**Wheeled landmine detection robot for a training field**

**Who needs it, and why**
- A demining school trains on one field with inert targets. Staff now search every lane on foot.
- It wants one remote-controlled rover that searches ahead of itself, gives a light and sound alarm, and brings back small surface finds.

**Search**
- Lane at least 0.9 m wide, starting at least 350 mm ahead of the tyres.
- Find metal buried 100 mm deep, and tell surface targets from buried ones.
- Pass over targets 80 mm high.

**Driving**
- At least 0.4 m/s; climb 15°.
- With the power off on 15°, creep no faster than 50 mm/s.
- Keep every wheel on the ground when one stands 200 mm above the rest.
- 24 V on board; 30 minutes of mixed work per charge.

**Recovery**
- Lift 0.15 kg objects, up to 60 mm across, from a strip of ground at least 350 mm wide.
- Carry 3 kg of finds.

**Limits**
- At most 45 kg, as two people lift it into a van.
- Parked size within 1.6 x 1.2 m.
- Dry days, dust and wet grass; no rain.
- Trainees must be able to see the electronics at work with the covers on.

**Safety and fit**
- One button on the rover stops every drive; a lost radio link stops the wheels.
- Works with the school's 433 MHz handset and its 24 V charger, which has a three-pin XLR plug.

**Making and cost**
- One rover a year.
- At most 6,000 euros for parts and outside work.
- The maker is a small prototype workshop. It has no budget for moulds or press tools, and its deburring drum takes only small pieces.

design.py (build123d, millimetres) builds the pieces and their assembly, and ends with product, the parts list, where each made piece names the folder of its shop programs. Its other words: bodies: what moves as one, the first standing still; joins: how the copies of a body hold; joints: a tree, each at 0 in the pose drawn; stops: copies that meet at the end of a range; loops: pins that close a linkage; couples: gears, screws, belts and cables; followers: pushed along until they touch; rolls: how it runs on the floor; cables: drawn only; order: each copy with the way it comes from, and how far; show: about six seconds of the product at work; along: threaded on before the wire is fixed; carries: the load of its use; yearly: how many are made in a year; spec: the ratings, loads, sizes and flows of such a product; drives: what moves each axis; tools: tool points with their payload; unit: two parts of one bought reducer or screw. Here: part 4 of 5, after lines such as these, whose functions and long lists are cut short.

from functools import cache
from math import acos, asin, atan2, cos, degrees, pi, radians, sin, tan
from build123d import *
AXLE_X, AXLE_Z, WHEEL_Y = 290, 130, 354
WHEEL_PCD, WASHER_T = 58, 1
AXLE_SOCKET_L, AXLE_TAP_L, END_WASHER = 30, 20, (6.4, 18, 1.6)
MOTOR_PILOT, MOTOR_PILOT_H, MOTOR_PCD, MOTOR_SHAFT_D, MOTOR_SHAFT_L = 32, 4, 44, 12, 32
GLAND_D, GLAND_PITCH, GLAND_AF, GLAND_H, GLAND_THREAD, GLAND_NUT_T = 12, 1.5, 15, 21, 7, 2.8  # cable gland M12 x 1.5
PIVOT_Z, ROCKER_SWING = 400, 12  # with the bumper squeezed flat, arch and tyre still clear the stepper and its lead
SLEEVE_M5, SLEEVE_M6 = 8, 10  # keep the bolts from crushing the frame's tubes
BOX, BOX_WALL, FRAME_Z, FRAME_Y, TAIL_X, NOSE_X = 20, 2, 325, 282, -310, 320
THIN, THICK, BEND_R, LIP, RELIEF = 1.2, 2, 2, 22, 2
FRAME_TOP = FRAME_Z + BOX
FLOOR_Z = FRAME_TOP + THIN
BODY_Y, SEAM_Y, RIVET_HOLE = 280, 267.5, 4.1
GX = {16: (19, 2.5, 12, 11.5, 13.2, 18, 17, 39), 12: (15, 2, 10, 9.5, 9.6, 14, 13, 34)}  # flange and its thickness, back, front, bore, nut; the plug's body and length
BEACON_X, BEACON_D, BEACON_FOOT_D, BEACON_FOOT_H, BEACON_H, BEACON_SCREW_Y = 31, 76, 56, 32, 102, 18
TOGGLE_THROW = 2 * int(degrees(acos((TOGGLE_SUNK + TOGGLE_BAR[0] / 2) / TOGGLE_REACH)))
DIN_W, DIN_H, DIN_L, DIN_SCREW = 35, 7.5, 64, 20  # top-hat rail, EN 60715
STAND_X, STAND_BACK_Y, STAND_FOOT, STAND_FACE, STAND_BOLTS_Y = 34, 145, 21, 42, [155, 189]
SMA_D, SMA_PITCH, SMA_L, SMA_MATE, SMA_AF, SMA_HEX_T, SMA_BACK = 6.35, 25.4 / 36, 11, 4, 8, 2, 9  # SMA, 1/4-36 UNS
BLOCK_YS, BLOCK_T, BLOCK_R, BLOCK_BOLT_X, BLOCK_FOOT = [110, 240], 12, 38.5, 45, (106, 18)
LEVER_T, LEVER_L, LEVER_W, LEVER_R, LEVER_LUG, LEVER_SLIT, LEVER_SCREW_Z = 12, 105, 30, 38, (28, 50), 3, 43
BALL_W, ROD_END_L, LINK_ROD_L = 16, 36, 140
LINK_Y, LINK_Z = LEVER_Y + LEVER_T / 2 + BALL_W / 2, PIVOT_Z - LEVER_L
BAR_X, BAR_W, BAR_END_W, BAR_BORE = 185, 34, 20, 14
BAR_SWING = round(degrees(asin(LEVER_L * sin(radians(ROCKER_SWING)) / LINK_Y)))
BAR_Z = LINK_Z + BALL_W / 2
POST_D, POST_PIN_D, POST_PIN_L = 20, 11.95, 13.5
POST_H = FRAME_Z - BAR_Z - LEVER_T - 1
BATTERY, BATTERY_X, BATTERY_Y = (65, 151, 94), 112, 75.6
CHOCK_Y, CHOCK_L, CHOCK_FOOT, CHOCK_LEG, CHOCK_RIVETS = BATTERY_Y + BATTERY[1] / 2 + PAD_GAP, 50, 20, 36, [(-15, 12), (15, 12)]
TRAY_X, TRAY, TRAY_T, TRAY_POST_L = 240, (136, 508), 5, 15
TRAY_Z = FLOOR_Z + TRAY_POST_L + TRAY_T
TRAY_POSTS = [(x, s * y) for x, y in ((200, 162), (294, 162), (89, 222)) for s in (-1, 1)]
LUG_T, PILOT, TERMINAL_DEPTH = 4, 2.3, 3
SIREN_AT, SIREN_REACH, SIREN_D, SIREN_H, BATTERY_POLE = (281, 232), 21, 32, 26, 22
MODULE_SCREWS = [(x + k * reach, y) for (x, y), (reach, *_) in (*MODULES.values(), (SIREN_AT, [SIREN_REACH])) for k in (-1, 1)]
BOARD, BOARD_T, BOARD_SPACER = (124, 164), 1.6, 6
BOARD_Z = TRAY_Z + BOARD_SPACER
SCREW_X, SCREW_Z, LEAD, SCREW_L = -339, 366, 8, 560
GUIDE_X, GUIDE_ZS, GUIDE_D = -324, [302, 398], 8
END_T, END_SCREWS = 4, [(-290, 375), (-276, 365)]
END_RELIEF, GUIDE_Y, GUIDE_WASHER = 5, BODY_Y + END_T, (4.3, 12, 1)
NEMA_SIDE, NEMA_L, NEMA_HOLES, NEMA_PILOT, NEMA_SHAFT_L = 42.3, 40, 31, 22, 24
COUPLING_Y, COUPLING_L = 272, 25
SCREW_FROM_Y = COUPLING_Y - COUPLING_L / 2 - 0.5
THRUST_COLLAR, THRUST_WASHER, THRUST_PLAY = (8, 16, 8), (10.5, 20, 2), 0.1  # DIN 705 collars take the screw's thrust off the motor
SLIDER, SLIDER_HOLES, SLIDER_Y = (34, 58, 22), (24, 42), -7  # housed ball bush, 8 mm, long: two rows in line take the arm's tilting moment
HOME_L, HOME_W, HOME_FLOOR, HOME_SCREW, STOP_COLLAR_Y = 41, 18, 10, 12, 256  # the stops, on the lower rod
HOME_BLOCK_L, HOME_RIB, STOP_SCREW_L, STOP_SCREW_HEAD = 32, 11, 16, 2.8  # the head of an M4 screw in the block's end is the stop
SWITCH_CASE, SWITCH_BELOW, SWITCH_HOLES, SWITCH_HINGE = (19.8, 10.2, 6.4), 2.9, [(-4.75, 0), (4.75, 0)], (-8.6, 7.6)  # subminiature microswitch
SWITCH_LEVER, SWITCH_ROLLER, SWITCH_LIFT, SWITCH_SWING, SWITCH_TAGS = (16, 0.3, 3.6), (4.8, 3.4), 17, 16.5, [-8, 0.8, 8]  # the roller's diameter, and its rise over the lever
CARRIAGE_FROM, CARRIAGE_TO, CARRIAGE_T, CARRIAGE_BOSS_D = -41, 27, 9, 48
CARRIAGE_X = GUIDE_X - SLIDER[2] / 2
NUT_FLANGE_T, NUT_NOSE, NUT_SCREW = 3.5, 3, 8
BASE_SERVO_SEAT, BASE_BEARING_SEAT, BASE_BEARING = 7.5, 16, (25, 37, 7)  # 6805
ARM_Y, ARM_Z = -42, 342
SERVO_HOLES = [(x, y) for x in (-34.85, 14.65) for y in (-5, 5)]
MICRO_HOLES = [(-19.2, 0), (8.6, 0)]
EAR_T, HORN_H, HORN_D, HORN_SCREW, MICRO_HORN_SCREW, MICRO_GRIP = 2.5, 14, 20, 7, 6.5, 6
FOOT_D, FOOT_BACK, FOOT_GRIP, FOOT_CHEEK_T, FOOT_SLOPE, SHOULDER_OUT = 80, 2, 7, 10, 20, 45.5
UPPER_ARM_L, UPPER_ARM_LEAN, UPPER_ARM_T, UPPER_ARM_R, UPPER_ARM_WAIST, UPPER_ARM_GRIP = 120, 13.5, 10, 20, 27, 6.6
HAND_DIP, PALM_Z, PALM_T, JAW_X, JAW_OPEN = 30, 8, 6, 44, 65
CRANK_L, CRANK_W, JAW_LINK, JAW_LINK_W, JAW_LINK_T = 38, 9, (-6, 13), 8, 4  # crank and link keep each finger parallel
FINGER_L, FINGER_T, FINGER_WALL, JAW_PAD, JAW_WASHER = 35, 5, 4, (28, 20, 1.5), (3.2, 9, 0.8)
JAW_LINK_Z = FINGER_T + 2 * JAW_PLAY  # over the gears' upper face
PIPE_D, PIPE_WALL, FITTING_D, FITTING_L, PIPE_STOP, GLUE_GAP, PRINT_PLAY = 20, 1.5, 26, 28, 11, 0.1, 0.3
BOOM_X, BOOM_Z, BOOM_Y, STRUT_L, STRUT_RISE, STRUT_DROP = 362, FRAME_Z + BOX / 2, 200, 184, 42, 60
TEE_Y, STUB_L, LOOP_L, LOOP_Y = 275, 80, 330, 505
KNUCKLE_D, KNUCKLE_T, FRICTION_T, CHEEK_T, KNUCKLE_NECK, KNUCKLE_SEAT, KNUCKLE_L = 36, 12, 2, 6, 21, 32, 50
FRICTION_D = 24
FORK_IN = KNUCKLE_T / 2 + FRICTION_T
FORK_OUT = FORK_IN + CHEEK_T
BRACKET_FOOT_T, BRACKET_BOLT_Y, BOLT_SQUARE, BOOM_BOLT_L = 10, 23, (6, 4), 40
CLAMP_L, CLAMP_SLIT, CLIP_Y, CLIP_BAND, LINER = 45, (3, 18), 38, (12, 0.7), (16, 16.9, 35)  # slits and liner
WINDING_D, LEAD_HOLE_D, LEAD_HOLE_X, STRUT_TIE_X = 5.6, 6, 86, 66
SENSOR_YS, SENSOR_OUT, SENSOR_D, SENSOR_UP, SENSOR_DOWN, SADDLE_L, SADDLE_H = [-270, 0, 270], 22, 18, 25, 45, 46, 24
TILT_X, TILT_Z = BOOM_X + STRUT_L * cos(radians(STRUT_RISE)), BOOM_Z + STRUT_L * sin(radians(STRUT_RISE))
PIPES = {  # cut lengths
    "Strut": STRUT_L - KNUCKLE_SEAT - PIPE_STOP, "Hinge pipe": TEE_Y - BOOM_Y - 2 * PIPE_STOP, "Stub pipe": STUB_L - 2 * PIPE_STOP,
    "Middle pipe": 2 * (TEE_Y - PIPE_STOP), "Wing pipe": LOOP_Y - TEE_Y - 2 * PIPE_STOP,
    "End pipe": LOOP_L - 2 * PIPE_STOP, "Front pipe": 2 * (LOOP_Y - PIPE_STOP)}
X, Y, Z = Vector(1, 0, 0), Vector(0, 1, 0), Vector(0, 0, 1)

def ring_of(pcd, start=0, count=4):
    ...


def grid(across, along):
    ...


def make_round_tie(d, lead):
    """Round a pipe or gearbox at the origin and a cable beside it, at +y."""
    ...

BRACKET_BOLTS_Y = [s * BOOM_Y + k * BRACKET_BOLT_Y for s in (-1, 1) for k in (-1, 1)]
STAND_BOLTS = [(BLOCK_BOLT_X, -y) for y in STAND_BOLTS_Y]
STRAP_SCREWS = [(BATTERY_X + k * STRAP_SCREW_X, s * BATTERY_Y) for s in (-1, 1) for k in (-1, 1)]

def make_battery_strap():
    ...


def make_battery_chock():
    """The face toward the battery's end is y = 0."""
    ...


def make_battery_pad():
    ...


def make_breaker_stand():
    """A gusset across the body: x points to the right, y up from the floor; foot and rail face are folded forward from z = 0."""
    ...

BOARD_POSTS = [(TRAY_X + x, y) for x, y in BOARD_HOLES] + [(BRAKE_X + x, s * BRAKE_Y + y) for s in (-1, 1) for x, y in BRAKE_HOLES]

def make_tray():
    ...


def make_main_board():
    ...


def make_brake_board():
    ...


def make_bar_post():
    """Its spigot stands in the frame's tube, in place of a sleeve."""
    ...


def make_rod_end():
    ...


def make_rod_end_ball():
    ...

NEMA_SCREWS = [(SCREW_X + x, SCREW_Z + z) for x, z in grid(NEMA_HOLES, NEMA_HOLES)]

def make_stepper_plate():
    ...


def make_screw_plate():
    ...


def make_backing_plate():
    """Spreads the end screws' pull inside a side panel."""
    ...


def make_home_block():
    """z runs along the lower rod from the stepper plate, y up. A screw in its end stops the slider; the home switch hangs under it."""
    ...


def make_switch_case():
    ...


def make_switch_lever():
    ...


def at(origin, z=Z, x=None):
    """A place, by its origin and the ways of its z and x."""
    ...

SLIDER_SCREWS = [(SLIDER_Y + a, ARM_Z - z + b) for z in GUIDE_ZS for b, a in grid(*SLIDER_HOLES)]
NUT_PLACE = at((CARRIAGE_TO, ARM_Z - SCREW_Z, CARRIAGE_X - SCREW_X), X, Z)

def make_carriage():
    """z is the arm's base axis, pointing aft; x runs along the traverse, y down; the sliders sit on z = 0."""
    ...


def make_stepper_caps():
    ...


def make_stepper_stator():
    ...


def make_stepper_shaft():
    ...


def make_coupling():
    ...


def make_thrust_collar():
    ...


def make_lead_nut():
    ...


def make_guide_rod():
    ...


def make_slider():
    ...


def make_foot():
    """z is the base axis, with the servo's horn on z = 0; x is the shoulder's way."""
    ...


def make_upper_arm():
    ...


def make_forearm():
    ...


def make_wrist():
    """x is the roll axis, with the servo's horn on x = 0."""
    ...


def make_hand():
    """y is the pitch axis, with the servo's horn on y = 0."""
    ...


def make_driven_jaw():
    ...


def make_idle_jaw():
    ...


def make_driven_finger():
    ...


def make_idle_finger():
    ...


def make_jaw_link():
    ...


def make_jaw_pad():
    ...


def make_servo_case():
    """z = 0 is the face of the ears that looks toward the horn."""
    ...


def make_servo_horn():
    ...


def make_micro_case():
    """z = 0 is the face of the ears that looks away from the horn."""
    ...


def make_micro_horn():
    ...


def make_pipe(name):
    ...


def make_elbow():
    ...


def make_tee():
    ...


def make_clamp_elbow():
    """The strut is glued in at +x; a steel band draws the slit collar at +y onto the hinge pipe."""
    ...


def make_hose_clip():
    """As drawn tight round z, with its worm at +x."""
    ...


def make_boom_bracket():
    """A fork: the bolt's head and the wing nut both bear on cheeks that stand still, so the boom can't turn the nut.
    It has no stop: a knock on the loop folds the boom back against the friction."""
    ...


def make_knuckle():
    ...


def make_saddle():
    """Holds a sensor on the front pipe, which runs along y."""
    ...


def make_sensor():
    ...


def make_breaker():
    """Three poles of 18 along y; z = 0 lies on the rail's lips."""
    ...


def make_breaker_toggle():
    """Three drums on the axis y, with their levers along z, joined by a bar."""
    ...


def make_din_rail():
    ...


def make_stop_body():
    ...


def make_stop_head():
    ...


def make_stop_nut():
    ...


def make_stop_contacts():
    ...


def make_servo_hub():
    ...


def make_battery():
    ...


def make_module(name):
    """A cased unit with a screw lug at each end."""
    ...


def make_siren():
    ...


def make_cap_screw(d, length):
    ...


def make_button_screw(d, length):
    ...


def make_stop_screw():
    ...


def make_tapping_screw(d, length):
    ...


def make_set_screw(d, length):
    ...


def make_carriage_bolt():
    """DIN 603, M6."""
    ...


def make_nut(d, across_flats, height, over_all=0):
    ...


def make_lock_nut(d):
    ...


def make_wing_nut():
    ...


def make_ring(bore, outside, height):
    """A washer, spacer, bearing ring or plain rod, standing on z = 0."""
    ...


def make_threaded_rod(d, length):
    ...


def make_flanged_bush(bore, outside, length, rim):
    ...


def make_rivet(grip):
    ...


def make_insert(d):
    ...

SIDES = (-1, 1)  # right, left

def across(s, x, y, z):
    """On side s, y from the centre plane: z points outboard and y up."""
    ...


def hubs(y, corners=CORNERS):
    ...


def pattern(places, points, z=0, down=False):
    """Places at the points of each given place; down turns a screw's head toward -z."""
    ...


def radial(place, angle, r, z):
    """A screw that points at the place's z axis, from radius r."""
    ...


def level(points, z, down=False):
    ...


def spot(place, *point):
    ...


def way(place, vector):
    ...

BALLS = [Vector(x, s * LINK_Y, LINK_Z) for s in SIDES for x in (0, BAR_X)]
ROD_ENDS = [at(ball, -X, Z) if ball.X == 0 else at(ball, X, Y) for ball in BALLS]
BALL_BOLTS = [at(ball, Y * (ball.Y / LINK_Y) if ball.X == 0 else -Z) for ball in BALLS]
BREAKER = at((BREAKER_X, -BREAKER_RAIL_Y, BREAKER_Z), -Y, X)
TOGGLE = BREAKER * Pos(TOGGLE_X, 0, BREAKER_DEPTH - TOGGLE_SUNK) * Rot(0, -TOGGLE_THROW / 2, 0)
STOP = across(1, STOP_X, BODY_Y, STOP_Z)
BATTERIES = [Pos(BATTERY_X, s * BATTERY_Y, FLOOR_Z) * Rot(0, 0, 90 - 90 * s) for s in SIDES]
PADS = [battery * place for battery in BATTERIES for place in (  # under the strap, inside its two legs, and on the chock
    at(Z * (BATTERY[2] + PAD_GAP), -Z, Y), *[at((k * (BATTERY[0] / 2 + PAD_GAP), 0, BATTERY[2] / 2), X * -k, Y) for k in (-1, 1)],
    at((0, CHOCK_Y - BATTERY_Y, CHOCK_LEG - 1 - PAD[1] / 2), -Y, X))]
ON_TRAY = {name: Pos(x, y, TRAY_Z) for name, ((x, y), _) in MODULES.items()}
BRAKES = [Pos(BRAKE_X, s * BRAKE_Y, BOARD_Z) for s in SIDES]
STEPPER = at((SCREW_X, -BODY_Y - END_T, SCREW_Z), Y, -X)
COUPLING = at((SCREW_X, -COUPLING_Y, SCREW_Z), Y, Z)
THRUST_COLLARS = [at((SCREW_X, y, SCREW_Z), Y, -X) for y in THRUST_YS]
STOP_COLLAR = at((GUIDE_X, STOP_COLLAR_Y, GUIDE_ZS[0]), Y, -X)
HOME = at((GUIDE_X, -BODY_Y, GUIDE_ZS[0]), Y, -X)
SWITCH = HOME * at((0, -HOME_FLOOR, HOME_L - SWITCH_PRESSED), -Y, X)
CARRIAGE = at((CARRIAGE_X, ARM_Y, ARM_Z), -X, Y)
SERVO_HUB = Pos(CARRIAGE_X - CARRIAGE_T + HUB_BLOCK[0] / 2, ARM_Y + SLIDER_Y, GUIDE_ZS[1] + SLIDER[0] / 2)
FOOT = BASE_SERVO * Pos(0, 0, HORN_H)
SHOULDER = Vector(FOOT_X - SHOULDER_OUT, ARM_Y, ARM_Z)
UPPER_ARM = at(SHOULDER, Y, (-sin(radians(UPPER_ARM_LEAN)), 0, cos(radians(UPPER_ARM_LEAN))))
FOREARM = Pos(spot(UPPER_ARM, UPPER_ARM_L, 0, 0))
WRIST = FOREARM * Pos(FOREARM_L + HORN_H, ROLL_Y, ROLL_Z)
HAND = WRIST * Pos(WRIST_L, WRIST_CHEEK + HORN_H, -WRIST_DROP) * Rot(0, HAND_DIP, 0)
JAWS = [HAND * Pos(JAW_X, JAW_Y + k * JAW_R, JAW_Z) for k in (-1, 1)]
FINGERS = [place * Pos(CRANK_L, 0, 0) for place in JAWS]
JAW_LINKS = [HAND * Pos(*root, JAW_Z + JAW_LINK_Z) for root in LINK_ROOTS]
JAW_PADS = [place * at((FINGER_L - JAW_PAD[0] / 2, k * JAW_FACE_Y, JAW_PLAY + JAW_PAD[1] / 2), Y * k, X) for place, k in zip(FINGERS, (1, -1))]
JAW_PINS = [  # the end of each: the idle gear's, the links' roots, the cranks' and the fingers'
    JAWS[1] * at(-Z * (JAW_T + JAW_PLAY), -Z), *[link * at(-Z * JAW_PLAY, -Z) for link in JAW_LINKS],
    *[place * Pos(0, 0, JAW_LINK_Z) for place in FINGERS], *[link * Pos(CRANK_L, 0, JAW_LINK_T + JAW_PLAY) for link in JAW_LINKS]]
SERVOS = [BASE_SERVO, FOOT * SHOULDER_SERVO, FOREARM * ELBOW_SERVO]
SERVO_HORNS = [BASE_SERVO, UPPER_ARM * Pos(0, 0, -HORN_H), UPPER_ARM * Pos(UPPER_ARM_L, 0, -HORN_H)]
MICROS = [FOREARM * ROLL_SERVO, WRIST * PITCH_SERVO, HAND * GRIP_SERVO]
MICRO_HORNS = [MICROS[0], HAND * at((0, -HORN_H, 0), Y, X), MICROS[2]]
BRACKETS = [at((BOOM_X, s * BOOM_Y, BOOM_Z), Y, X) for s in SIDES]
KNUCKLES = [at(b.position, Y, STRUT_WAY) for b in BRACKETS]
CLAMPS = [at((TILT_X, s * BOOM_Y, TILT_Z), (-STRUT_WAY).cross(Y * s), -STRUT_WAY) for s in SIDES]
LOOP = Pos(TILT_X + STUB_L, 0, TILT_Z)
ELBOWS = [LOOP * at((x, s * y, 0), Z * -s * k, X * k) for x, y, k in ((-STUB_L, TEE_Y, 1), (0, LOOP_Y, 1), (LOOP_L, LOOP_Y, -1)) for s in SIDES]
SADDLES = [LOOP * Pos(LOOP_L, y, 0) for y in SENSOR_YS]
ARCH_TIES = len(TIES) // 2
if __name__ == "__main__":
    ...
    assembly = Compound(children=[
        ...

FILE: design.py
        Pos(BAR_X, 0, BAR_Z + LEVER_T) * make_flanged_bush(12, BAR_BORE, 12, 20),  # Bar bush-1
        Pos(BAR_X, 0, FRAME_Z - POST_H) * make_bar_post(),  # Bar post-1
        Pos(BAR_X, 0, FLOOR_Z) * make_cap_screw(6, 55),  # Post bolt-1
        at((BAR_X, 0, FRAME_Z - POST_H - POST_PIN_L), -Z) * make_ring(6.4, 18, 1.6),  # Post washer-1
        at((BAR_X, 0, FRAME_Z - POST_H - POST_PIN_L - 1.6), -Z) * make_lock_nut(6),  # Post nut-1
        *[p * make_rod_end() for p in ROD_ENDS],  # Rod end
        *[p * make_rod_end_ball() for p in ROD_ENDS],  # Rod end ball
        *[at(((BAR_X + LINK_ROD_L) / 2, s * LINK_Y, LINK_Z), X) * make_threaded_rod(8, LINK_ROD_L) for s in SIDES],  # Link rod
        *[p * at((0, 0, -ROD_END_L), -Z) * make_nut(8, 13, 4) for p in ROD_ENDS],  # Link nut
        *[p * Pos(0, 0, BALL_W / 2) * make_cap_screw(8, 30) for p in BALL_BOLTS],  # Ball bolt

        *[p * make_battery() for p in BATTERIES],  # Battery
        *[p * make_battery_pad() for p in PADS],  # Battery pad
        *[p * make_battery_strap() for p in BATTERIES],  # Battery strap
        *[p * Pos(0, CHOCK_Y - BATTERY_Y, 0) * make_battery_chock() for p in BATTERIES],  # Battery chock
        *[p * make_cap_screw(5, 12) for p in level(STRAP_SCREWS, FLOOR_Z + THIN)],  # Strap screw
        *[p * make_lock_nut(5) for p in level(STRAP_SCREWS, FRAME_TOP, True)],  # Strap nut
        at((STAND_X, 0, FLOOR_Z), -X, -Y) * make_breaker_stand(),  # Breaker stand-1
        *[p * make_cap_screw(5, 35) for p in level(STAND_BOLTS, FRAME_Z, True)],  # Stand bolt
        *[p * make_ring(5.2, SLEEVE_M5, BOX - BOX_WALL) for p in level(STAND_BOLTS, FRAME_Z)],  # Stand sleeve
        *[p * make_lock_nut(5) for p in level(STAND_BOLTS, FLOOR_Z + THICK)],  # Stand nut
        BREAKER * Pos(0, 0, -DIN_H) * make_din_rail(),  # Top-hat rail-1
        *[p * make_rivet(1 + THICK) for p in pattern([BREAKER], [(0, -DIN_SCREW), (0, DIN_SCREW)], -DIN_H - THICK, True)],  # Rail rivet
        BREAKER * make_breaker(),  # Breaker-1
        TOGGLE * make_breaker_toggle(),  # Breaker toggle-1
        STOP * make_stop_body(),  # Stop button-1
        STOP * make_stop_head(),  # Stop head-1
        STOP * make_stop_nut(),  # Stop nut-1
        STOP * make_stop_contacts(),  # Stop contacts-1
        Pos(0, 0, TRAY_Z - TRAY_T) * make_tray(),  # Tray-1
        *[p * make_button_screw(4, 12) for p in level(TRAY_POSTS, TRAY_Z)],  # Tray screw
        *[ON_TRAY[f"{side} driver"] * make_module("right driver") for side in ("right", "left")],  # Motor driver
        ON_TRAY["12 V"] * make_module("12 V"),  # Converter 12 V-1
        ON_TRAY["6 V"] * make_module("6 V"),  # Converter 6 V-1
        ON_TRAY["relay"] * make_module("relay"),  # Drive relay-1
        ON_TRAY["arm relay"] * make_module("arm relay"),  # Arm relay-1
        ON_TRAY["fuse"] * make_module("fuse"),  # Fuse holder-1
        ON_TRAY["servo fuse"] * make_module("servo fuse"),  # Servo fuse-1
        ON_TRAY["fuses"] * make_module("fuses"),  # Fuse block-1
        ON_TRAY["bus"] * make_module("bus"),  # Negative bus-1
        Pos(*SIREN_AT, TRAY_Z) * make_siren(),  # Siren-1
        *[p * make_tapping_screw(2.9, 13) for p in level(MODULE_SCREWS, TRAY_Z + LUG_T)],  # Module screw
        Pos(TRAY_X, 0, BOARD_Z) * make_main_board(),  # Main board-1
        *[p * make_brake_board() for p in BRAKES],  # Brake board
        *[p * make_ring(3.2, 6, BOARD_SPACER) for p in level(BOARD_POSTS, TRAY_Z)],  # Board spacer
        *[p * make_tapping_screw(2.9, 16) for p in level(BOARD_POSTS, BOARD_Z + BOARD_T)],  # Board screw

        at((0, -BODY_Y, 0), -Y, X) * make_stepper_plate(),  # Stepper plate-1
        at((0, BODY_Y + END_T, 0), -Y, X) * make_screw_plate(),  # Screw plate-1
        *[across(s, x, BODY_Y + END_T, z) * make_button_screw(5, 16) for s in SIDES for x, z in END_SCREWS],  # End screw
        *[at((0, s * (BODY_Y - 1.5 * THICK) + THICK / 2, 0), -Y, X) * make_backing_plate() for s in SIDES],  # Backing plate
        *[at((x, s * (BODY_Y - 2 * THICK), z), Y * -s) * make_lock_nut(5) for s in SIDES for x, z in END_SCREWS],  # End nut
        STEPPER * make_stepper_caps(),  # Stepper-1
        STEPPER * make_stepper_stator(),  # Stepper stator-1
        STEPPER * make_stepper_shaft(),  # Stepper shaft-1
        *[at((x, -BODY_Y, z), Y) * make_cap_screw(3, 8) for x, z in NEMA_SCREWS],  # Stepper screw
        COUPLING * make_coupling(),  # Coupling-1
        *[radial(COUPLING, 0, r + 6, z) * make_set_screw(4, 6) for r, z in ((2, 5), (4, COUPLING_L - 5))],  # Coupling screw
        at((SCREW_X, -SCREW_FROM_Y, SCREW_Z), Y) * make_ring(0, 8, SCREW_L),  # Lead screw-1
        at((SCREW_X, BODY_Y, SCREW_Z), -Y) * make_flanged_bush(8, 10, 5.5, 15),  # Screw bush-1
        at((SCREW_X, BODY_Y + END_T, SCREW_Z), Y) * make_ring(*THRUST_WASHER),  # Thrust washer-1
        *[p * make_thrust_collar() for p in THRUST_COLLARS],  # Thrust collar
        *[radial(p, 0, THRUST_COLLAR[1] / 2, THRUST_COLLAR[2] / 2) * make_set_screw(4, 4) for p in THRUST_COLLARS],  # Thrust collar screw
        *[at((GUIDE_X, 0, z), Y) * make_guide_rod() for z in GUIDE_ZS],  # Guide rod
        *[across(s, GUIDE_X, GUIDE_Y, z) * make_ring(*GUIDE_WASHER) for s in SIDES for z in GUIDE_ZS],  # Guide washer
        *[across(s, GUIDE_X, GUIDE_Y + GUIDE_WASHER[2], z) * make_button_screw(4, 8) for s in SIDES for z in GUIDE_ZS],  # Guide screw
        HOME * make_home_block(),  # Home block-1
        HOME * at((0, HOME_SCREW, -END_T), -Z) * make_tapping_screw(2.9, 13),  # Home screw-1
        HOME * Pos(0, HOME_SCREW, HOME_BLOCK_L) * make_insert(4),  # Home insert-1
        HOME * Pos(0, HOME_SCREW, HOME_BLOCK_L) * make_nut(4, 7, 3.2),  # Home stop nut-1
        HOME * Pos(0, HOME_SCREW, HOME_L - STOP_SCREW_HEAD) * make_stop_screw(),  # Home stop screw-1
        SWITCH * make_switch_case(),  # Home switch-1
        SWITCH * make_switch_lever(),  # Home switch lever-1
        *[p * make_tapping_screw(2.2, 13) for p in pattern([SWITCH], SWITCH_HOLES, SWITCH_CASE[2])],  # Switch screw
        STOP_COLLAR * make_thrust_collar(),  # Stop collar-1
        radial(STOP_COLLAR, 0, THRUST_COLLAR[1] / 2, THRUST_COLLAR[2] / 2) * make_set_screw(4, 4),  # Stop collar screw-1
        CARRIAGE * make_carriage(),  # Carriage-1
        *[at((CARRIAGE_X, ARM_Y + SLIDER_Y, z), X, Z) * make_slider() for z in GUIDE_ZS],  # Slider
        *[p * make_button_screw(4, 16) for p in pattern([CARRIAGE], SLIDER_SCREWS, CARRIAGE_T)],  # Slider screw
        SERVO_HUB * make_servo_hub(),  # Servo hub-1
        CARRIAGE * NUT_PLACE * make_lead_nut(),  # Lead nut-1
        *[p * make_tapping_screw(2.9, 13) for p in pattern([CARRIAGE * NUT_PLACE], [(-NUT_SCREW, 0), (NUT_SCREW, 0)], NUT_FLANGE_T)],  # Nut screw
        CARRIAGE * Pos(0, 0, BASE_BEARING_SEAT) * make_ring(28.8, *BASE_BEARING[1:]),  # Base bearing outer-1
        CARRIAGE * Pos(0, 0, BASE_BEARING_SEAT) * make_ring(BASE_BEARING[0], 28.8, BASE_BEARING[2]),  # Base bearing inner-1

        FOOT * make_foot(),  # Foot-1
        UPPER_ARM * make_upper_arm(),  # Upper arm-1
        FOREARM * make_forearm(),  # Forearm-1
        WRIST * make_wrist(),  # Wrist-1
        HAND * make_hand(),  # Hand-1
        JAWS[0] * make_driven_jaw(),  # Driven jaw-1
        JAWS[1] * make_idle_jaw(),  # Idle jaw-1
        FINGERS[0] * make_driven_finger(),  # Driven finger-1
        FINGERS[1] * make_idle_finger(),  # Idle finger-1
        *[p * make_jaw_link() for p in JAW_LINKS],  # Jaw link
        *[p * make_jaw_pad() for p in JAW_PADS],  # Jaw pad
        *[p * make_servo_case() for p in SERVOS],  # Servo
        *[p * make_servo_horn() for p in SERVO_HORNS],  # Servo horn
        *[p * make_tapping_screw(2.9, 9.5) for p in pattern(SERVOS, SERVO_HOLES, -EAR_T, True)],  # Servo screw
        *[p * make_cap_screw(3, 10) for p in pattern([FOOT], [(0, -HORN_SCREW), (0, HORN_SCREW)], FOOT_GRIP) + pattern(SERVO_HORNS[1:], ring_of(2 * HORN_SCREW), HORN_H + UPPER_ARM_GRIP)],  # Horn screw
        *[p * make_micro_case() for p in MICROS],  # Micro servo
        *[p * make_micro_horn() for p in MICRO_HORNS],  # Micro horn
        *[p * make_tapping_screw(2.2, 8) for p in pattern(MICROS, MICRO_HOLES, EAR_T)],  # Micro screw
        *[p * make_cap_screw(2, 8) for p in pattern(MICRO_HORNS, [(0, -MICRO_HORN_SCREW), (0, MICRO_HORN_SCREW)], HORN_H + MICRO_GRIP)],  # Micro horn screw
        *[p * make_ring(*JAW_WASHER) for p in JAW_PINS],  # Jaw washer
        *[p * Pos(0, 0, JAW_WASHER[2]) * make_tapping_screw(2.9, 9.5) for p in JAW_PINS],  # Jaw screw

        *[p * make_boom_bracket() for p in BRACKETS],  # Boom bracket
        *[at((NOSE_X + BRACKET_FOOT_T, y, BOOM_Z), X) * make_ring(5.3, 15, WASHER_T) for y in BRACKET_BOLTS_Y],  # Bracket washer
        *[at((NOSE_X + BRACKET_FOOT_T + WASHER_T, y, BOOM_Z), X) * make_cap_screw(5, 40) for y in BRACKET_BOLTS_Y],  # Bracket bolt
        *[at((NOSE_X - BOX, y, BOOM_Z), X) * make_ring(5.2, SLEEVE_M5, BOX - BOX_WALL) for y in BRACKET_BOLTS_Y],  # Bracket sleeve
        *[at((NOSE_X - BOX, y, BOOM_Z), -X) * make_lock_nut(5) for y in BRACKET_BOLTS_Y],  # Bracket nut
        *[p * Pos(0, 0, z) * make_ring(6.4, FRICTION_D, FRICTION_T) for p in BRACKETS for z in (-FORK_IN, KNUCKLE_T / 2)],  # Friction washer
        *[p * at((0, 0, -FORK_OUT), -Z, X) * make_carriage_bolt() for p in BRACKETS],  # Boom bolt
        *[p * Pos(0, 0, FORK_OUT) * make_ring(*END_WASHER) for p in BRACKETS],  # Boom washer
        *[p * Pos(0, 0, FORK_OUT + END_WASHER[2]) * make_wing_nut() for p in BRACKETS],  # Wing nut
        *[p * make_knuckle() for p in KNUCKLES],  # Knuckle
        *[p * at(X * KNUCKLE_SEAT, X, Z) * make_pipe("Strut") for p in KNUCKLES],  # Strut
        KNUCKLES[0] * at(X * STRUT_TIE_X, X, Y) * make_round_tie(PIPE_D, 3.5),  # Strut tie-1
        *[p * make_clamp_elbow() for p in CLAMPS],  # Clamp elbow
        *[at((TILT_X, s * (BOOM_Y + CLIP_Y), TILT_Z), Y, -Z) * make_hose_clip() for s in SIDES],  # Tilt clip
        *[p * make_elbow() for p in ELBOWS],  # Elbow
        *[LOOP * at((0, s * TEE_Y, 0), Z, -X) * make_tee() for s in SIDES],  # Tee
        *[p * at(Y * PIPE_STOP, Y) * make_pipe("Hinge pipe") for p in ELBOWS[:2]],  # Hinge pipe
        *[p * at(Y * (PIPE_STOP + PIPES["Hinge pipe"]), -Y) * make_ring(*LINER) for p in ELBOWS[:2]],  # Hinge liner
        *[p * at(X * PIPE_STOP, X) * make_pipe("Stub pipe") for p in ELBOWS[:2]],  # Stub pipe
        LOOP * at(Y * (PIPE_STOP - TEE_Y), Y) * make_pipe("Middle pipe"),  # Middle pipe-1
        *[p * at(Y * PIPE_STOP, Y) * make_pipe("Wing pipe") for p in ELBOWS[2:4]],  # Wing pipe
        *[p * at(X * PIPE_STOP, X) * make_pipe("End pipe") for p in ELBOWS[2:4]],  # End pipe
        ELBOWS[4] * at(Y * PIPE_STOP, Y) * make_pipe("Front pipe"),  # Front pipe-1
        *[p * make_saddle() for p in SADDLES],  # Saddle
        *[p * Pos(SENSOR_OUT, 0, 0) * make_sensor() for p in SADDLES],  # Sensor
        *[p * at((SENSOR_OUT, 0, k * SADDLE_H / 2), Z * k, Y) * make_nut(SENSOR_D, 24, 4) for p in SADDLES for k in (1, -1)],  # Sensor nut
    ])


# ================================================================ The product
def of(name, *numbers):
    return [f"{name}-{k}" for k in numbers or (1,)]


def nth(name, index, each=1):
    """The copies that belong to corner, side or unit number index, counted from 0."""
    return of(name, *range(index * each + 1, (index + 1) * each + 1))


def every(name, count):
    return nth(name, 0, count)


def made(name, material, finish, **more):
    return {name: {"folder": name.lower().replace(" ", "_"), "material": material, "finish": finish, **more}}


def standard(size, *names, **more):
    return {name: {"bought": size, **more} for name in names}


def unit(name, sold_as, material, finish, grams, **more):
    return {name: {"bought": sold_as, "material": material, "finish": finish, "grams": grams, **more}}


PITCHES = {2: 0.4, 3: 0.5, 4: 0.7, 5: 0.8, 6: 1, 8: 1.25, 12: 1, 16: 1, 18: 1, 22: 1.5}


def thread(d, start, end, male=False, pitch=None):
    return {"male": male, "d": d, "pitch": pitch or PITCHES[d], "from": list(start), "to": list(end)}


def tapped(d, places, z0, z1):
    return [thread(d, (*place, z0), (*place, z1)) for place in places]


STAINLESS, SHEET, PLATE, TUBE = "stainless steel 304", "aluminium 5052-H32", "aluminium 6061-T6", "aluminium 6063-T6"
BLACK, BLUE, PIPE = "#1b1b19 paint", "#1f3fa8 plastic", "#26221f plastic"
WHEEL = "pneumatic wheel 3.00-4 with inner tube, 260 x 85, red plastic rim, bore 20, four bolt holes, 150 kg"
GEAR_MOTOR = "planetary gear motor 56 mm, brushed, 24 V 75 W, 100:1, 37 rpm, 13 N m, shaft 12 with key 4 x 4 x 25"
AXLE_BEARING = "double-row angular contact ball bearing 3004-2RS, 20 x 42 x 16"
WHEEL_BEARING = "ball bearing 6302-2RS, 15 x 42 x 13"
ENCODER = "incremental encoder 30 mm, hollow shaft 8 H7, 360 pulses, 5 V, with its spring tether"
ROD_END = "female rod end M8, right-hand, bore 8, with a wide ball 16 long, 10 kN"
STEPPER_MOTOR = "hybrid stepper motor, NEMA 17, 42 x 40, D shaft 5, 0.42 N m, with a socket for its lead"
LEAD_SCREW = "lead screw Tr8x8, 560 long, with flanged brass nut"
SERVO = "hobby servo standard 65 g, digital, metal gears, 6 V, 3.2 N m, with disc horn"
MICRO = "hobby servo micro 20 g, coreless, metal gears, 6 V, 0.6 N m, with metal horn"
BEACON_UNIT = "LED warning beacon 76 mm, red, 12 V 3 W"
BREAKER_UNIT = "miniature circuit breaker, 3 poles, 32 A, 60 V dc, for a 35 mm rail"
STOP_UNIT = "emergency stop button 22 mm, 40 mm head, twist release, 1 NC"
SENSOR_UNIT = "proximity sensor M18 x 70, diffuse infrared, 5 V, NPN, with two nuts"
SWITCH_UNIT = "limit switch SS-5GL2, 19.8 x 10.2 x 6.4, hinge roller lever, solder tags, 5 A"
SMA_UNIT = "SMA bulkhead socket with its nut, on 300 mm of 1.37 mm coaxial lead with a U.FL plug, 50 ohm"
GX_UNITS = {"Sensor": (16, "5 pins"), "Winding": (12, "2 pins")}

PIECES = {
    **{k: v for name in ("Right rail", "Left rail", "Tail bar", "Rear pivot bar", "Front pivot bar", "Post bar", "Nose bar") for k, v in made(name, TUBE, "aluminium").items()},
    **{k: v for name in ("Floor", "Tail", "Battery strap", "Battery chock", "Breaker stand", "Backing plate") for k, v in made(name, SHEET, "aluminium").items()},
    **{k: v for name in ("Right side", "Left side", "Nose", "Nose cover", "Hood") for k, v in made(name, SHEET, BLACK).items()},
    **{k: v for name in ("Upper arch", "Lower arch", "Upright", "Pivot tube", "Outer hub", "Inner hub") for k, v in made(name, STAINLESS, "polished stainless steel").items()},
    **made("Axle", STAINLESS, "stainless steel"), **made("Bar post", STAINLESS, "stainless steel"), **made("Wheel spacer", TUBE, "aluminium"),
    **{k: v for name in ("Drive flange", "Motor plate", "Pivot block", "Collar", "Lever", "Differential bar", "Stepper plate", "Screw plate") for k, v in made(name, PLATE, "aluminium").items()},
    **{k: v for name in ("Forearm", "Hand", "Driven jaw", "Idle jaw", "Driven finger", "Idle finger", "Jaw link", "Home block", "Boom bracket", "Knuckle")
       for k, v in made(name, "PETG", "black plastic").items()},
    **{k: v for name in ("Foot", "Upper arm", "Wrist") for k, v in made(name, "PETG", BLUE).items()},
    **{k: v for name in PIPES for k, v in made(name, "PVC", "#4a423d plastic" if name == "Strut" else PIPE).items()},
    **made("Bed", SHEET, "#3d9fd6 paint"), **made("Roof pane", "acrylic", "clear"), **made("Tray", "acetal (POM)", "white plastic"),
    **made("Pivot bush", "acetal (POM)", "white plastic"), **made("Battery pad", "foam", "black foam"), **made("Main board", "FR4", "green"), **made("Brake board", "FR4", "green"),
    **made("Motor cap", "ASA", "black plastic"), **made("Jaw pad", "rubber", "black rubber"),
    **made("Encoder cap", "PETG", "#e4e4d4 plastic"), **made("Carriage", "PETG", "#6b5a48 plastic"),
    **made("Clamp elbow", "PETG", "#8c827c plastic"), **made("Saddle", "PETG", "#c88a4c plastic"),
    **unit("Tyre", WHEEL, "rubber", "black rubber", 950), **unit("Rim", WHEEL, "PP", "#c81e1e plastic", 190),
    **unit("Gearbox", GEAR_MOTOR, "steel and zinc", "steel", 620, threads=tapped(5, ring_of(MOTOR_PCD, 45), 0, -11)),
    **unit("Motor", GEAR_MOTOR, "steel", "black paint", 660), **unit("Motor shaft", GEAR_MOTOR, "steel C45", "steel", 45),
    **unit("Encoder", ENCODER, "aluminium", "black paint", 60), **unit("Encoder rotor", ENCODER, "brass", "brass", 30),
    **unit("Encoder tether", ENCODER, "stainless spring steel 301", "blackened spring steel", 1.2, flexible=True),
    **unit("Rotor screw", "shoulder screw 8 x 60, M6, ISO 7379, 12.9", "alloy steel 12.9", "blackened steel", 31, threads=[thread(6, (0, 0, -2.6), (0, 0, -11), True)]),
    **unit("Rotor washer", "large washer ISO 7093 M8, 8.4 x 24 x 2", "steel", "zinc steel", 6.2),
    **unit("Motor gland", "nylon cable gland M12 x 1.5 for a 5.5 mm cable, IP68, with its sealing ring, without a lock nut", "PA6", "black plastic", 3.9, threads=[thread(GLAND_D, (0, 0, 0), (0, 0, -GLAND_THREAD), True, GLAND_PITCH)]),
    **unit("Gland nut", "brass lock nut for a cable gland, M12 x 1.5, 15 across flats, 2.8 thick", "brass", "nickel", 2, threads=[thread(GLAND_D, (0, 0, 0), (0, 0, GLAND_NUT_T), pitch=GLAND_PITCH)]),
    **unit("Motor tie", "cable tie 3.6 x 250", "PA6", "black plastic", 1, flexible=True),
    **unit("Encoder spacer", "aluminium spacer, plain, M3 x 35", "aluminium", "aluminium", 2),
    **unit("Circlip", "shaft circlip DIN 471 20 x 1.2, groove 19 x 1.3", "spring steel", "blackened spring steel", 1.3, flexible=True),
    **unit("Hub circlip", "bore circlip DIN 472 42 x 1.75, groove 44.5 x 1.85", "spring steel", "blackened spring steel", 5.4, flexible=True),
    **unit("Wheel key", "parallel key DIN6885 A 6 x 6 x 18, steel C45", "steel C45", "steel", 4.7),
    **unit("Axle bearing outer", AXLE_BEARING, "bearing steel", "steel", 52), **unit("Axle bearing inner", AXLE_BEARING, "bearing steel", "steel", 38),
    **unit("Wheel bearing outer", WHEEL_BEARING, "bearing steel", "dark grey paint", 54), **unit("Wheel bearing inner", WHEEL_BEARING, "bearing steel", "steel", 28),
    **standard("cable tie 3.6 x 140", "Cable tie", "Strut tie", material="PA6", finish="white plastic", grams=0.4, flexible=True),
    **standard("cable tie 2.5 x 100, nylon, 80 N", "Relief tie", "Arm cable tie", material="PA6", finish="white plastic", grams=0.3, flexible=True),
    **unit("Rod end", ROD_END, "zinc steel", "zinc steel", 33, threads=tapped(8, [(0, 0)], -ROD_END_L, 16 - ROD_END_L)),
    **unit("Rod end ball", ROD_END, "bearing steel", "chrome", 11),
    **unit("Bumper", "self-adhesive rubber bumper 12 x 4", "rubber", "black rubber", 0.6),
    **unit("Bar bush", "flanged plain bush 12 x 14 x 12, flange 20, plastic", "PA6", "dark grey plastic", 1),
    **unit("Screw bush", "flanged plain bush 8 x 10 x 5.5, flange 15, plastic", "PA6", "dark grey plastic", 0.4),
    **standard("large washer ISO 7093 M6, 6.4 x 18 x 1.6", "Post washer", "Boom washer", "Axle washer", material="steel", finish="zinc steel", grams=2.8),
    **unit("Bracket washer", "large washer ISO 7093 M5, 5.3 x 15 x 1", "steel", "zinc steel", 1.2), **standard("ISO7089 M5", "Wheel washer"), **standard("NYLON M10", "Thrust washer"),
    **unit("Boom bolt", "carriage bolt M6 x 40, DIN 603, class 4.6, zinc plated", "zinc steel", "zinc steel", 11, threads=[thread(6, (0, 0, -BOOM_BOLT_L), (0, 0, 18 - BOOM_BOLT_L), True)]),
    **standard("shaft collar DIN 705 A, 8 x 16 x 8, tapped M4", "Thrust collar", "Stop collar", material="steel", finish="zinc steel", grams=9,
               threads=[thread(4, *[(d / 2, 0, THRUST_COLLAR[2] / 2) for d in THRUST_COLLAR[1::-1]])]),
    **unit("Home switch", SWITCH_UNIT, "PBT", "black plastic", 1.6), **unit("Home switch lever", SWITCH_UNIT, "stainless spring steel 301", "stainless steel", 0.25),
    **unit("Guide washer", "large washer ISO 7093 M4, 4.3 x 12 x 1", "steel", "zinc steel", 0.8),
    **unit("Tilt clip", "worm-drive hose clip DIN 3017, 20 to 32, band 12, stainless", STAINLESS, "stainless steel", 18),
    **unit("Hinge liner", "stainless pipe stiffener for 20 x 1.5 plastic pipe, 35 long", STAINLESS, "stainless steel", 6),
    **unit("Jaw washer", "large washer ISO 7093 M3, 3.2 x 9 x 0.8", "steel", "zinc steel", 0.3),
    **unit("Friction washer", "rubber washer 6.4 x 24 x 2", "rubber", "black rubber", 1),
    **unit("Seam rivet", "blind rivet 4 x 10, dome, aluminium, grip 5 to 6.5", "aluminium", "aluminium", 0.8, set=True),
    **standard("blind rivet 4 x 8, dome, aluminium, grip 3 to 5", "Floor rivet", "Tail rivet", "Rail rivet", material="aluminium", finish="aluminium", grams=0.7, set=True),
    **unit("Nose rivet", "blind rivet 4 x 8, dome, aluminium, black, grip 3 to 5", "aluminium", "black paint", 0.7, set=True),
    **unit("Bed post", "hexagon standoff M4 x 30, female-female, 7 across flats, brass", "brass", "brass", 9, threads=tapped(4, [(0, 0)], 0, 10) + tapped(4, [(0, 0)], 30, 20)),
    **unit("Tray post", "hexagon standoff M4 x 15, female-female, 7 across flats, brass", "brass", "brass", 4, threads=tapped(4, [(0, 0)], 0, TRAY_POST_L)),
    **unit("Frame sleeve", "steel spacer tube 6.2 x 10 x 18", "steel", "zinc steel", 7),
    **standard("steel spacer tube 5.2 x 8 x 18", "Bracket sleeve", "Stand sleeve", material="steel", finish="zinc steel", grams=4),
    **unit("Tube ring", "cable bush for the end of a 60 x 1.5 tube", "PVC", "black plastic", 5),
    **unit("Board spacer", "nylon spacer sleeve 3.2 x 6 x 6", "PA6", "white plastic", 0.1),
    **unit("Grommet", "rubber grommet for a 14 mm hole, 14 x 10, 1.2 mm panel", "rubber", "black rubber", 1, flexible=True),
    **unit("Bed grommet", "split rubber grommet for a 22 mm hole, bore 10, 1.2 mm panel", "rubber", "black rubber", 2.5, flexible=True),
    **unit("Small grommet", "split rubber grommet for a 16 mm hole, bore 8, 1.2 mm panel", "rubber", "black rubber", 1.3, flexible=True),

    **{k: v for name, (d, pins) in GX_UNITS.items() for sold in [f"round panel socket GX{d}, keyed, {pins}, 5 A, with its nut"] for k, v in (
        unit(f"{name} socket", sold, "zinc", "nickel", d * d // 24, threads=[thread(d, (0, 0, 0), (0, 0, GX[d][3]), True)])
        | unit(f"{name} socket nut", sold, "brass", "nickel", 1, threads=tapped(d, [(0, 0)], 0, 2))
        | unit(f"{name} plug", f"round cable plug GX{d}, keyed, {pins}, 5 A, with screw ring and cable clamp", "zinc", "nickel", d * d // 12, threads=tapped(d, [(0, 0)], 4.5, GX[d][3]))).items()},
    **unit("Antenna socket", SMA_UNIT, "brass", "nickel", 4, threads=[thread(SMA_D, (0, 0, 0), (0, 0, SMA_L), True, SMA_PITCH)]),
    **unit("Antenna socket nut", SMA_UNIT, "brass", "nickel", 0.4, threads=[thread(SMA_D, (0, 0, 0), (0, 0, SMA_HEX_T), pitch=SMA_PITCH)]),
    **unit("Antenna", "stub antenna 433 MHz, 10 x 50, with an SMA plug", "TPE", "black plastic", 6, threads=[thread(SMA_D, (0, 0, 0), (0, 0, SMA_MATE), pitch=SMA_PITCH)]),
    **unit("Charge socket", "XLR panel socket, female, 3 contacts, D size, 10 A", "zinc", "black paint", 24),
    **unit("Line connector", "in-line connector, 1 pole, latching, 25 A, for 2.5 mm2", "PA6", "white plastic", 1.5),
    **unit("Beacon base", BEACON_UNIT, "ABS", "black plastic", 70, threads=tapped(4, [(0, s * BEACON_SCREW_Y) for s in SIDES], 0, 12)),
    **unit("Beacon lens", BEACON_UNIT, "PC", "#d81410 plastic", 50),
    **unit("Battery", "sealed lead battery 12 V 7 Ah, 151 x 65 x 94", "ABS", "dark grey plastic", 2100),
    **unit("Top-hat rail", "top-hat rail EN 60715, 35 x 7.5, 64 long", "steel", "zinc steel", 22),
    **unit("Breaker", BREAKER_UNIT, "PA6", "#dcd8c4 plastic", 290), **unit("Breaker toggle", BREAKER_UNIT, "PA6", "#e03c1c plastic", 6),
    **unit("Stop button", STOP_UNIT, "PA6", "yellow plastic", 14, threads=[thread(22, (0, 0, -13), (0, 0, -0.5), True)]), **unit("Stop head", STOP_UNIT, "PA6", "red plastic", 14),
    **unit("Stop nut", STOP_UNIT, "PA6", "grey plastic", 4, threads=tapped(22, [(0, 0)], -THICK - 6, -THICK)), **unit("Stop contacts", STOP_UNIT, "PA6", "grey plastic", 17),
    **unit("Servo hub", "servo distribution block, six keyed 3-pin sockets, 6 V 20 A, with a resettable 5 A fuse for each", "PA6", "#e6dcb8 plastic", 6),
    **unit("Motor driver", "brushed motor driver, two H-bridges, 24 V, 2 x 15 A, current limit for each, PWM and direction inputs", "aluminium", "aluminium", 140),
    **unit("Converter 12 V", "dc-dc converter 24 V to 12 V 3 A, potted", "aluminium", "aluminium", 110),
    **unit("Converter 6 V", "dc-dc converter for servos, 24 V to 6 V, 20 A steady, 30 A peak, in a finned case", "aluminium", "aluminium", 140),
    **standard("power relay 40 A 28 V dc, coil 12 V, flange mount", "Drive relay", "Arm relay", material="PA6", finish="black plastic", grams=40),
    **unit("Fuse block", "fuse block, three separate ways, with blade fuses 3 A, 7.5 A and 3 A", "PA6", "black plastic", 40),
    **unit("Servo fuse", "fuse holder with blade fuse 20 A", "PA6", "black plastic", 25), **unit("Negative bus", "bus bar on an insulating base, six screws, 60 A", "brass", "brass", 35),
    **unit("Fuse holder", "fuse holder with blade fuse 30 A", "PA6", "red plastic", 25), **unit("Siren", "piezo siren 12 V 1.5 W, 105 dB", "ABS", "black plastic", 25),
    **unit("Stepper", STEPPER_MOTOR, "die-cast aluminium", "aluminium", 54, threads=tapped(3, grid(NEMA_HOLES, NEMA_HOLES), 0, -4.5)),
    **unit("Stepper stator", STEPPER_MOTOR, "laminated steel", "black paint", 222), **unit("Stepper shaft", STEPPER_MOTOR, "stainless steel 303", "ground steel", 4),
    **unit("Coupling", "flexible beam coupling 5 to 8, 19 x 25, two set screws", "aluminium", "aluminium", 16,
           threads=[thread(4, (9.5, 0, z), (r, 0, z)) for r, z in ((2.5, 5), (4, COUPLING_L - 5))]),
    **unit("Lead screw", LEAD_SCREW, STAINLESS, "stainless steel", 170), **unit("Lead nut", LEAD_SCREW, "brass", "brass", 13),
    **unit("Guide rod", "hardened linear shaft 8 h6 x 568, both ends chamfered and tapped M4", "bearing steel", "ground steel", 222,
           threads=[thread(4, (0, 0, s * GUIDE_Y), (0, 0, s * (GUIDE_Y - 10))) for s in SIDES]),
    **unit("Slider", "housed linear ball bush 8, long, block 34 x 58 x 22, 431 N", "aluminium", "aluminium", 102, threads=tapped(4, grid(*SLIDER_HOLES), 0, 8)),
    **unit("Servo", SERVO, "PA6", "black plastic", 61), **unit("Servo horn", SERVO, "aluminium", "aluminium", 4, threads=tapped(3, ring_of(2 * HORN_SCREW), HORN_H, HORN_H - 3.5)),
    **unit("Micro servo", MICRO, "PA6", "#22202c plastic", 19),
    **unit("Micro horn", MICRO, "aluminium", "black paint", 1, threads=tapped(2, [(0, -MICRO_HORN_SCREW), (0, MICRO_HORN_SCREW)], HORN_H, HORN_H - 2.5)),
    **unit("Elbow", "PVC elbow 90 deg for 20 mm pipe, solvent sockets", "PVC", PIPE, 14), **unit("Tee", "PVC tee for 20 mm pipe, solvent sockets", "PVC", PIPE, 20),
    **unit("Sensor", SENSOR_UNIT, "PBT", "black plastic", 45, threads=[thread(18, (0, 0, -SENSOR_DOWN), (0, 0, SENSOR_UP - 5), True)]),
    **unit("Sensor nut", "plastic lock nut M18 x 1", "PA6", "#d8a030 plastic", 1.5, threads=tapped(18, [(0, 0)], 0, 4)),
    **standard("BEARING 6805", "Base bearing outer", "Base bearing inner"),
    **standard("INSERT M4x5", "Motor cap insert", "Encoder cap insert", "Home insert"), **standard("INSERT M3x5", "Encoder insert"),
    **standard("ISO4017 M4x16", "Home stop screw"), **standard("ISO4032 M4", "Home stop nut"),
    **standard("CLINCH M4", "Clinch nut", "Cover nut"), **standard("ROD M8x140", "Link rod"), **standard("ISO4035 M8", "Link nut"), **standard("DIN315 M6", "Wing nut"),
    **standard("ISO7040 M5", "Strap nut", "End nut", "Bracket nut", "Stand nut"), **standard("ISO7040 M6", "Post nut"),
    **standard("ISO7380 M4x6", "Post screw"), **standard("ISO7380 M4x8", "Hood screw", "Bed screw", "Cover screw", "Guide screw", finish="stainless steel"), **standard("ISO7380 M4x10", "Beacon screw"),
    **standard("ISO7380 M4x12", "Tray screw", finish="stainless steel"), **standard("ISO7380 M4x16", "Slider screw"), **standard("ISO7380 M5x16", "End screw", finish="stainless steel"),
    **standard("ISO7380 M5x12", "Motor screw"), **standard("ISO7380 M6x20", "Axle screw", finish="stainless steel"),
    **standard("ISO4762 M2x8", "Micro horn screw"), **standard("ISO4762 M3x8", "Stepper screw"), **standard("ISO4762 M3x10", "Horn screw"),
    **standard("ISO4762 M3x40", "Encoder screw"), **standard("ISO4762 M5x10", "Pin screw"), **standard("ISO4762 M5x12", "Plate screw", "Strap screw"),
    **standard("ISO4762 M5x25", "Lever screw"), **standard("ISO4762 M5x35", "Wheel bolt", "Stand bolt"), **standard("ISO4762 M5x40", "Bracket bolt"), **standard("ISO4762 M6x35", "Block bolt"),
    **standard("ISO4762 M6x55", "Post bolt"), **standard("ISO4762 M8x30", "Ball bolt"), **standard("ISO4026 M4x4", "Thrust collar screw", "Stop collar screw"),
    **standard("ISO4026 M4x6", "Motor cap screw", "Encoder cap screw", "Coupling screw"), **standard("ISO4026 M6x6", "Collar screw"),
    **standard("TAPPING 2.2x8", "Micro screw"), **standard("TAPPING 2.2x13", "Switch screw"), **standard("TAPPING 2.9x9.5", "Servo screw", "Jaw screw", "Charge screw"),
    **standard("TAPPING 2.9x13", "Nut screw", "Module screw", "Home screw"), **standard("TAPPING 2.9x16", "Board screw"),
}

# ---- Bodies and joints
SIDE_NAMES, HALVES = ("right", "left"), ("driven", "idle")
WHEELS = [f"{side} {end} wheel" for side in SIDE_NAMES for end in ("rear", "front")]
PIVOT_BARS = of("Rear pivot bar") + of("Front pivot bar")
CROSS_BARS = of("Tail bar") + PIVOT_BARS + of("Post bar") + of("Nose bar")


def gather(index, **counts):
    """The copies of several pieces at one corner or side; an underscore stands for a space."""
    return [copy for name, each in counts.items() for copy in nth(name.replace("_", " "), index, each)]


BODIES = {"body": of("Floor")}
for i, side in enumerate(SIDE_NAMES):
    BODIES[f"{side} rocker"] = gather(
        i, Upper_arch=2, Lower_arch=2, Upright=4, Pivot_tube=1, Tube_ring=1, Outer_hub=2, Inner_hub=2, Wheel_bearing_outer=2, Axle_bearing_outer=2, Hub_circlip=4, Motor_plate=2, Gearbox=2, Motor=2, Motor_screw=8,
        Plate_screw=8, Motor_cap=2, Motor_cap_screw=2, Encoder_cap=1, Encoder_cap_screw=1, Encoder=1, Encoder_tether=1, Encoder_spacer=2, Encoder_screw=2, Cable_tie=ARCH_TIES,
        Motor_gland=2, Gland_nut=2, Motor_tie=2, Motor_cap_insert=2, Encoder_cap_insert=1, Encoder_insert=2, Collar=1, Collar_screw=2, Lever=1, Lever_screw=1, Pin_screw=1) + gather(2 * i, Rod_end_ball=1, Ball_bolt=1)
    BODIES[f"{side} link"] = gather(i, Rod_end=2, Link_rod=1, Link_nut=2)
for i, wheel in enumerate(WHEELS):
    BODIES[wheel] = gather(i, Tyre=1, Rim=1, Drive_flange=1, Wheel_washer=4, Wheel_bolt=4, Axle=1, Circlip=1, Wheel_key=1, Wheel_spacer=1,
                           Motor_shaft=1, Axle_bearing_inner=1, Wheel_bearing_inner=1)
    BODIES[wheel] += gather(i // 2, Axle_washer=1, Axle_screw=1) if i % 2 else gather(i // 2, Rotor_washer=1, Encoder_rotor=1, Rotor_screw=1)
BODIES |= {
    "bar": gather(0, Differential_bar=1, Bar_bush=1) + [copy for k in (1, 3) for copy in gather(k, Rod_end_ball=1, Ball_bolt=1)],
    "lead screw": gather(0, Stepper_shaft=1, Coupling=1, Coupling_screw=2, Lead_screw=1, Thrust_collar=2, Thrust_collar_screw=2),
    "carriage": gather(0, Carriage=1, Slider=2, Slider_screw=8, Lead_nut=1, Nut_screw=2, Base_bearing_outer=1, Servo=1, Servo_screw=4, Servo_hub=1),
    "foot": gather(0, Foot=1, Base_bearing_inner=1, Servo_horn=1, Horn_screw=2) + gather(1, Servo=1, Servo_screw=4),
    "upper arm": of("Upper arm") + of("Servo horn", 2, 3) + of("Horn screw", *range(3, 11)),
    "forearm": gather(0, Forearm=1, Micro_servo=1, Micro_screw=2) + gather(2, Servo=1, Servo_screw=4),
    "wrist": gather(0, Wrist=1, Micro_horn=1, Micro_horn_screw=2) + gather(1, Micro_servo=1, Micro_screw=2),
    "hand": gather(0, Hand=1, Jaw_washer=3, Jaw_screw=3) + gather(1, Micro_horn=1, Micro_horn_screw=2) + gather(2, Micro_servo=1, Micro_screw=2),
    "driven jaw": of("Driven jaw") + gather(2, Micro_horn=1, Micro_horn_screw=2) + gather(3, Jaw_washer=1, Jaw_screw=1),
    "idle jaw": of("Idle jaw") + gather(4, Jaw_washer=1, Jaw_screw=1),
    **{f"{half} finger": of(f"{half.capitalize()} finger") + nth("Jaw pad", k) + gather(5 + k, Jaw_washer=1, Jaw_screw=1) for k, half in enumerate(HALVES)},
    **{f"{half} link": nth("Jaw link", k) for k, half in enumerate(HALVES)},
    "home switch": of("Home switch lever"),
    "breaker toggle": of("Breaker toggle"),
    "boom": gather(0, Knuckle=2, Strut=2, Strut_tie=1, Clamp_elbow=2, Tilt_clip=2),
    "detector": gather(0, Elbow=6, Tee=2, Hinge_pipe=2, Hinge_liner=2, Stub_pipe=2, Middle_pipe=1, Wing_pipe=2, End_pipe=2, Front_pipe=1, Saddle=3, Sensor=3, Sensor_nut=6),
}


def hinge(name, on, moves, point, axis, limits=None, **more):
    return {"name": name, "type": "hinge", "on": on, "moves": moves, "at": point, "axis": axis, **({"range": limits} if limits else {}), **more}


TRAVEL = [HOME_L - BODY_Y + SLIDER[1] / 2 - SLIDER_Y - ARM_Y, STOP_COLLAR_Y - SLIDER[1] / 2 - SLIDER_Y - ARM_Y]
BOOM_DOWN, TILT_UP, TILT_DOWN = STRUT_RISE + STRUT_DROP, -135, 106
BOOM_FOLDED = 136  # the boom works at BOOM_DOWN, and a knock folds it on until the loop lies against the front tyres
JOINTS = [
    *[hinge(f"{side} rocker", "body", f"{side} rocker", (0, s * BLOCK_YS[1], PIVOT_Z), Y, [-ROCKER_SWING, ROCKER_SWING], holds_by="load")
      for s, side in zip(SIDES, SIDE_NAMES)],
    hinge("bar", "body", "bar", (BAR_X, 0, BAR_Z + LEVER_T / 2), Z, [-BAR_SWING, BAR_SWING]),
    *[{"name": f"{side} link", "type": "ball", "on": "bar", "moves": f"{side} link", "at": BALLS[2 * i + 1], "axis": Z} for i, side in enumerate(SIDE_NAMES)],
    *[hinge(wheel, f"{SIDE_NAMES[i // 2]} rocker", wheel, place.position, Y) for i, (wheel, place) in enumerate(zip(WHEELS, hubs(WHEEL_Y)))],
    {"name": "traverse", "type": "slide", "on": "body", "moves": "carriage", "at": (GUIDE_X, ARM_Y + SLIDER_Y, GUIDE_ZS[1]), "axis": Y, "range": TRAVEL},
    hinge("lead screw", "body", "lead screw", STEPPER.position, Y),
    hinge("home switch", "body", "home switch", spot(SWITCH, *SWITCH_HINGE, SWITCH_CASE[2] / 2), way(SWITCH, -Z), [0, SWITCH_SWING]),
    hinge("breaker toggle", "body", "breaker toggle", TOGGLE.position, Z, [0, TOGGLE_THROW], holds_by=["Breaker toggle-1", "Breaker-1"]),
    hinge("base", "carriage", "foot", FOOT.position, X, [-90, 90]),
    hinge("shoulder", "foot", "upper arm", SHOULDER, Y, [-145, 35]),
    hinge("elbow", "upper arm", "forearm", FOREARM.position, Y, [-165, 15]),
    hinge("wrist roll", "forearm", "wrist", WRIST.position, X, [-90, 90]),
    hinge("wrist pitch", "wrist", "hand", HAND.position, Y, [-100, 80]),
    hinge("grip", "hand", "driven jaw", JAWS[0].position, way(HAND, -Z), [0, JAW_OPEN]),
    hinge("idle jaw", "hand", "idle jaw", JAWS[1].position, way(HAND, -Z), [-JAW_OPEN, 0]),
    *[hinge(f"{half} finger", f"{half} jaw", f"{half} finger", spot(FINGERS[k], 0, 0, JAW_LINK_Z / 2), way(HAND, Z * -s), [0, JAW_OPEN]) for k, (half, s) in enumerate(zip(HALVES, SIDES))],
    *[hinge(f"{half} link", "hand", f"{half} link", spot(JAW_LINKS[k], 0, 0, JAW_LINK_T / 2), way(HAND, Z * s), [0, JAW_OPEN]) for k, (half, s) in enumerate(zip(HALVES, SIDES))],
    hinge("boom", "body", "boom", BRACKETS[0].position, Y, [0, BOOM_FOLDED], after={"tilt": TILT_UP}, holds_by=["Friction washer-1", "Knuckle-1"]),
    hinge("tilt", "boom", "detector", CLAMPS[0].position, Y, [TILT_UP, TILT_DOWN], holds_by=["Clamp elbow-1", "Hinge pipe-1"]),
]

# ---- Joins. The rockers and the frame are TIG welded; the pipes are solvent cemented, and pipes and the arm's bearing are set in epoxy in printed pieces.
# Screws in metal threads get threadlocker.
JOINS = [[bar, rail, "weld"] for bar in CROSS_BARS for rail in ("Right rail-1", "Left rail-1")]
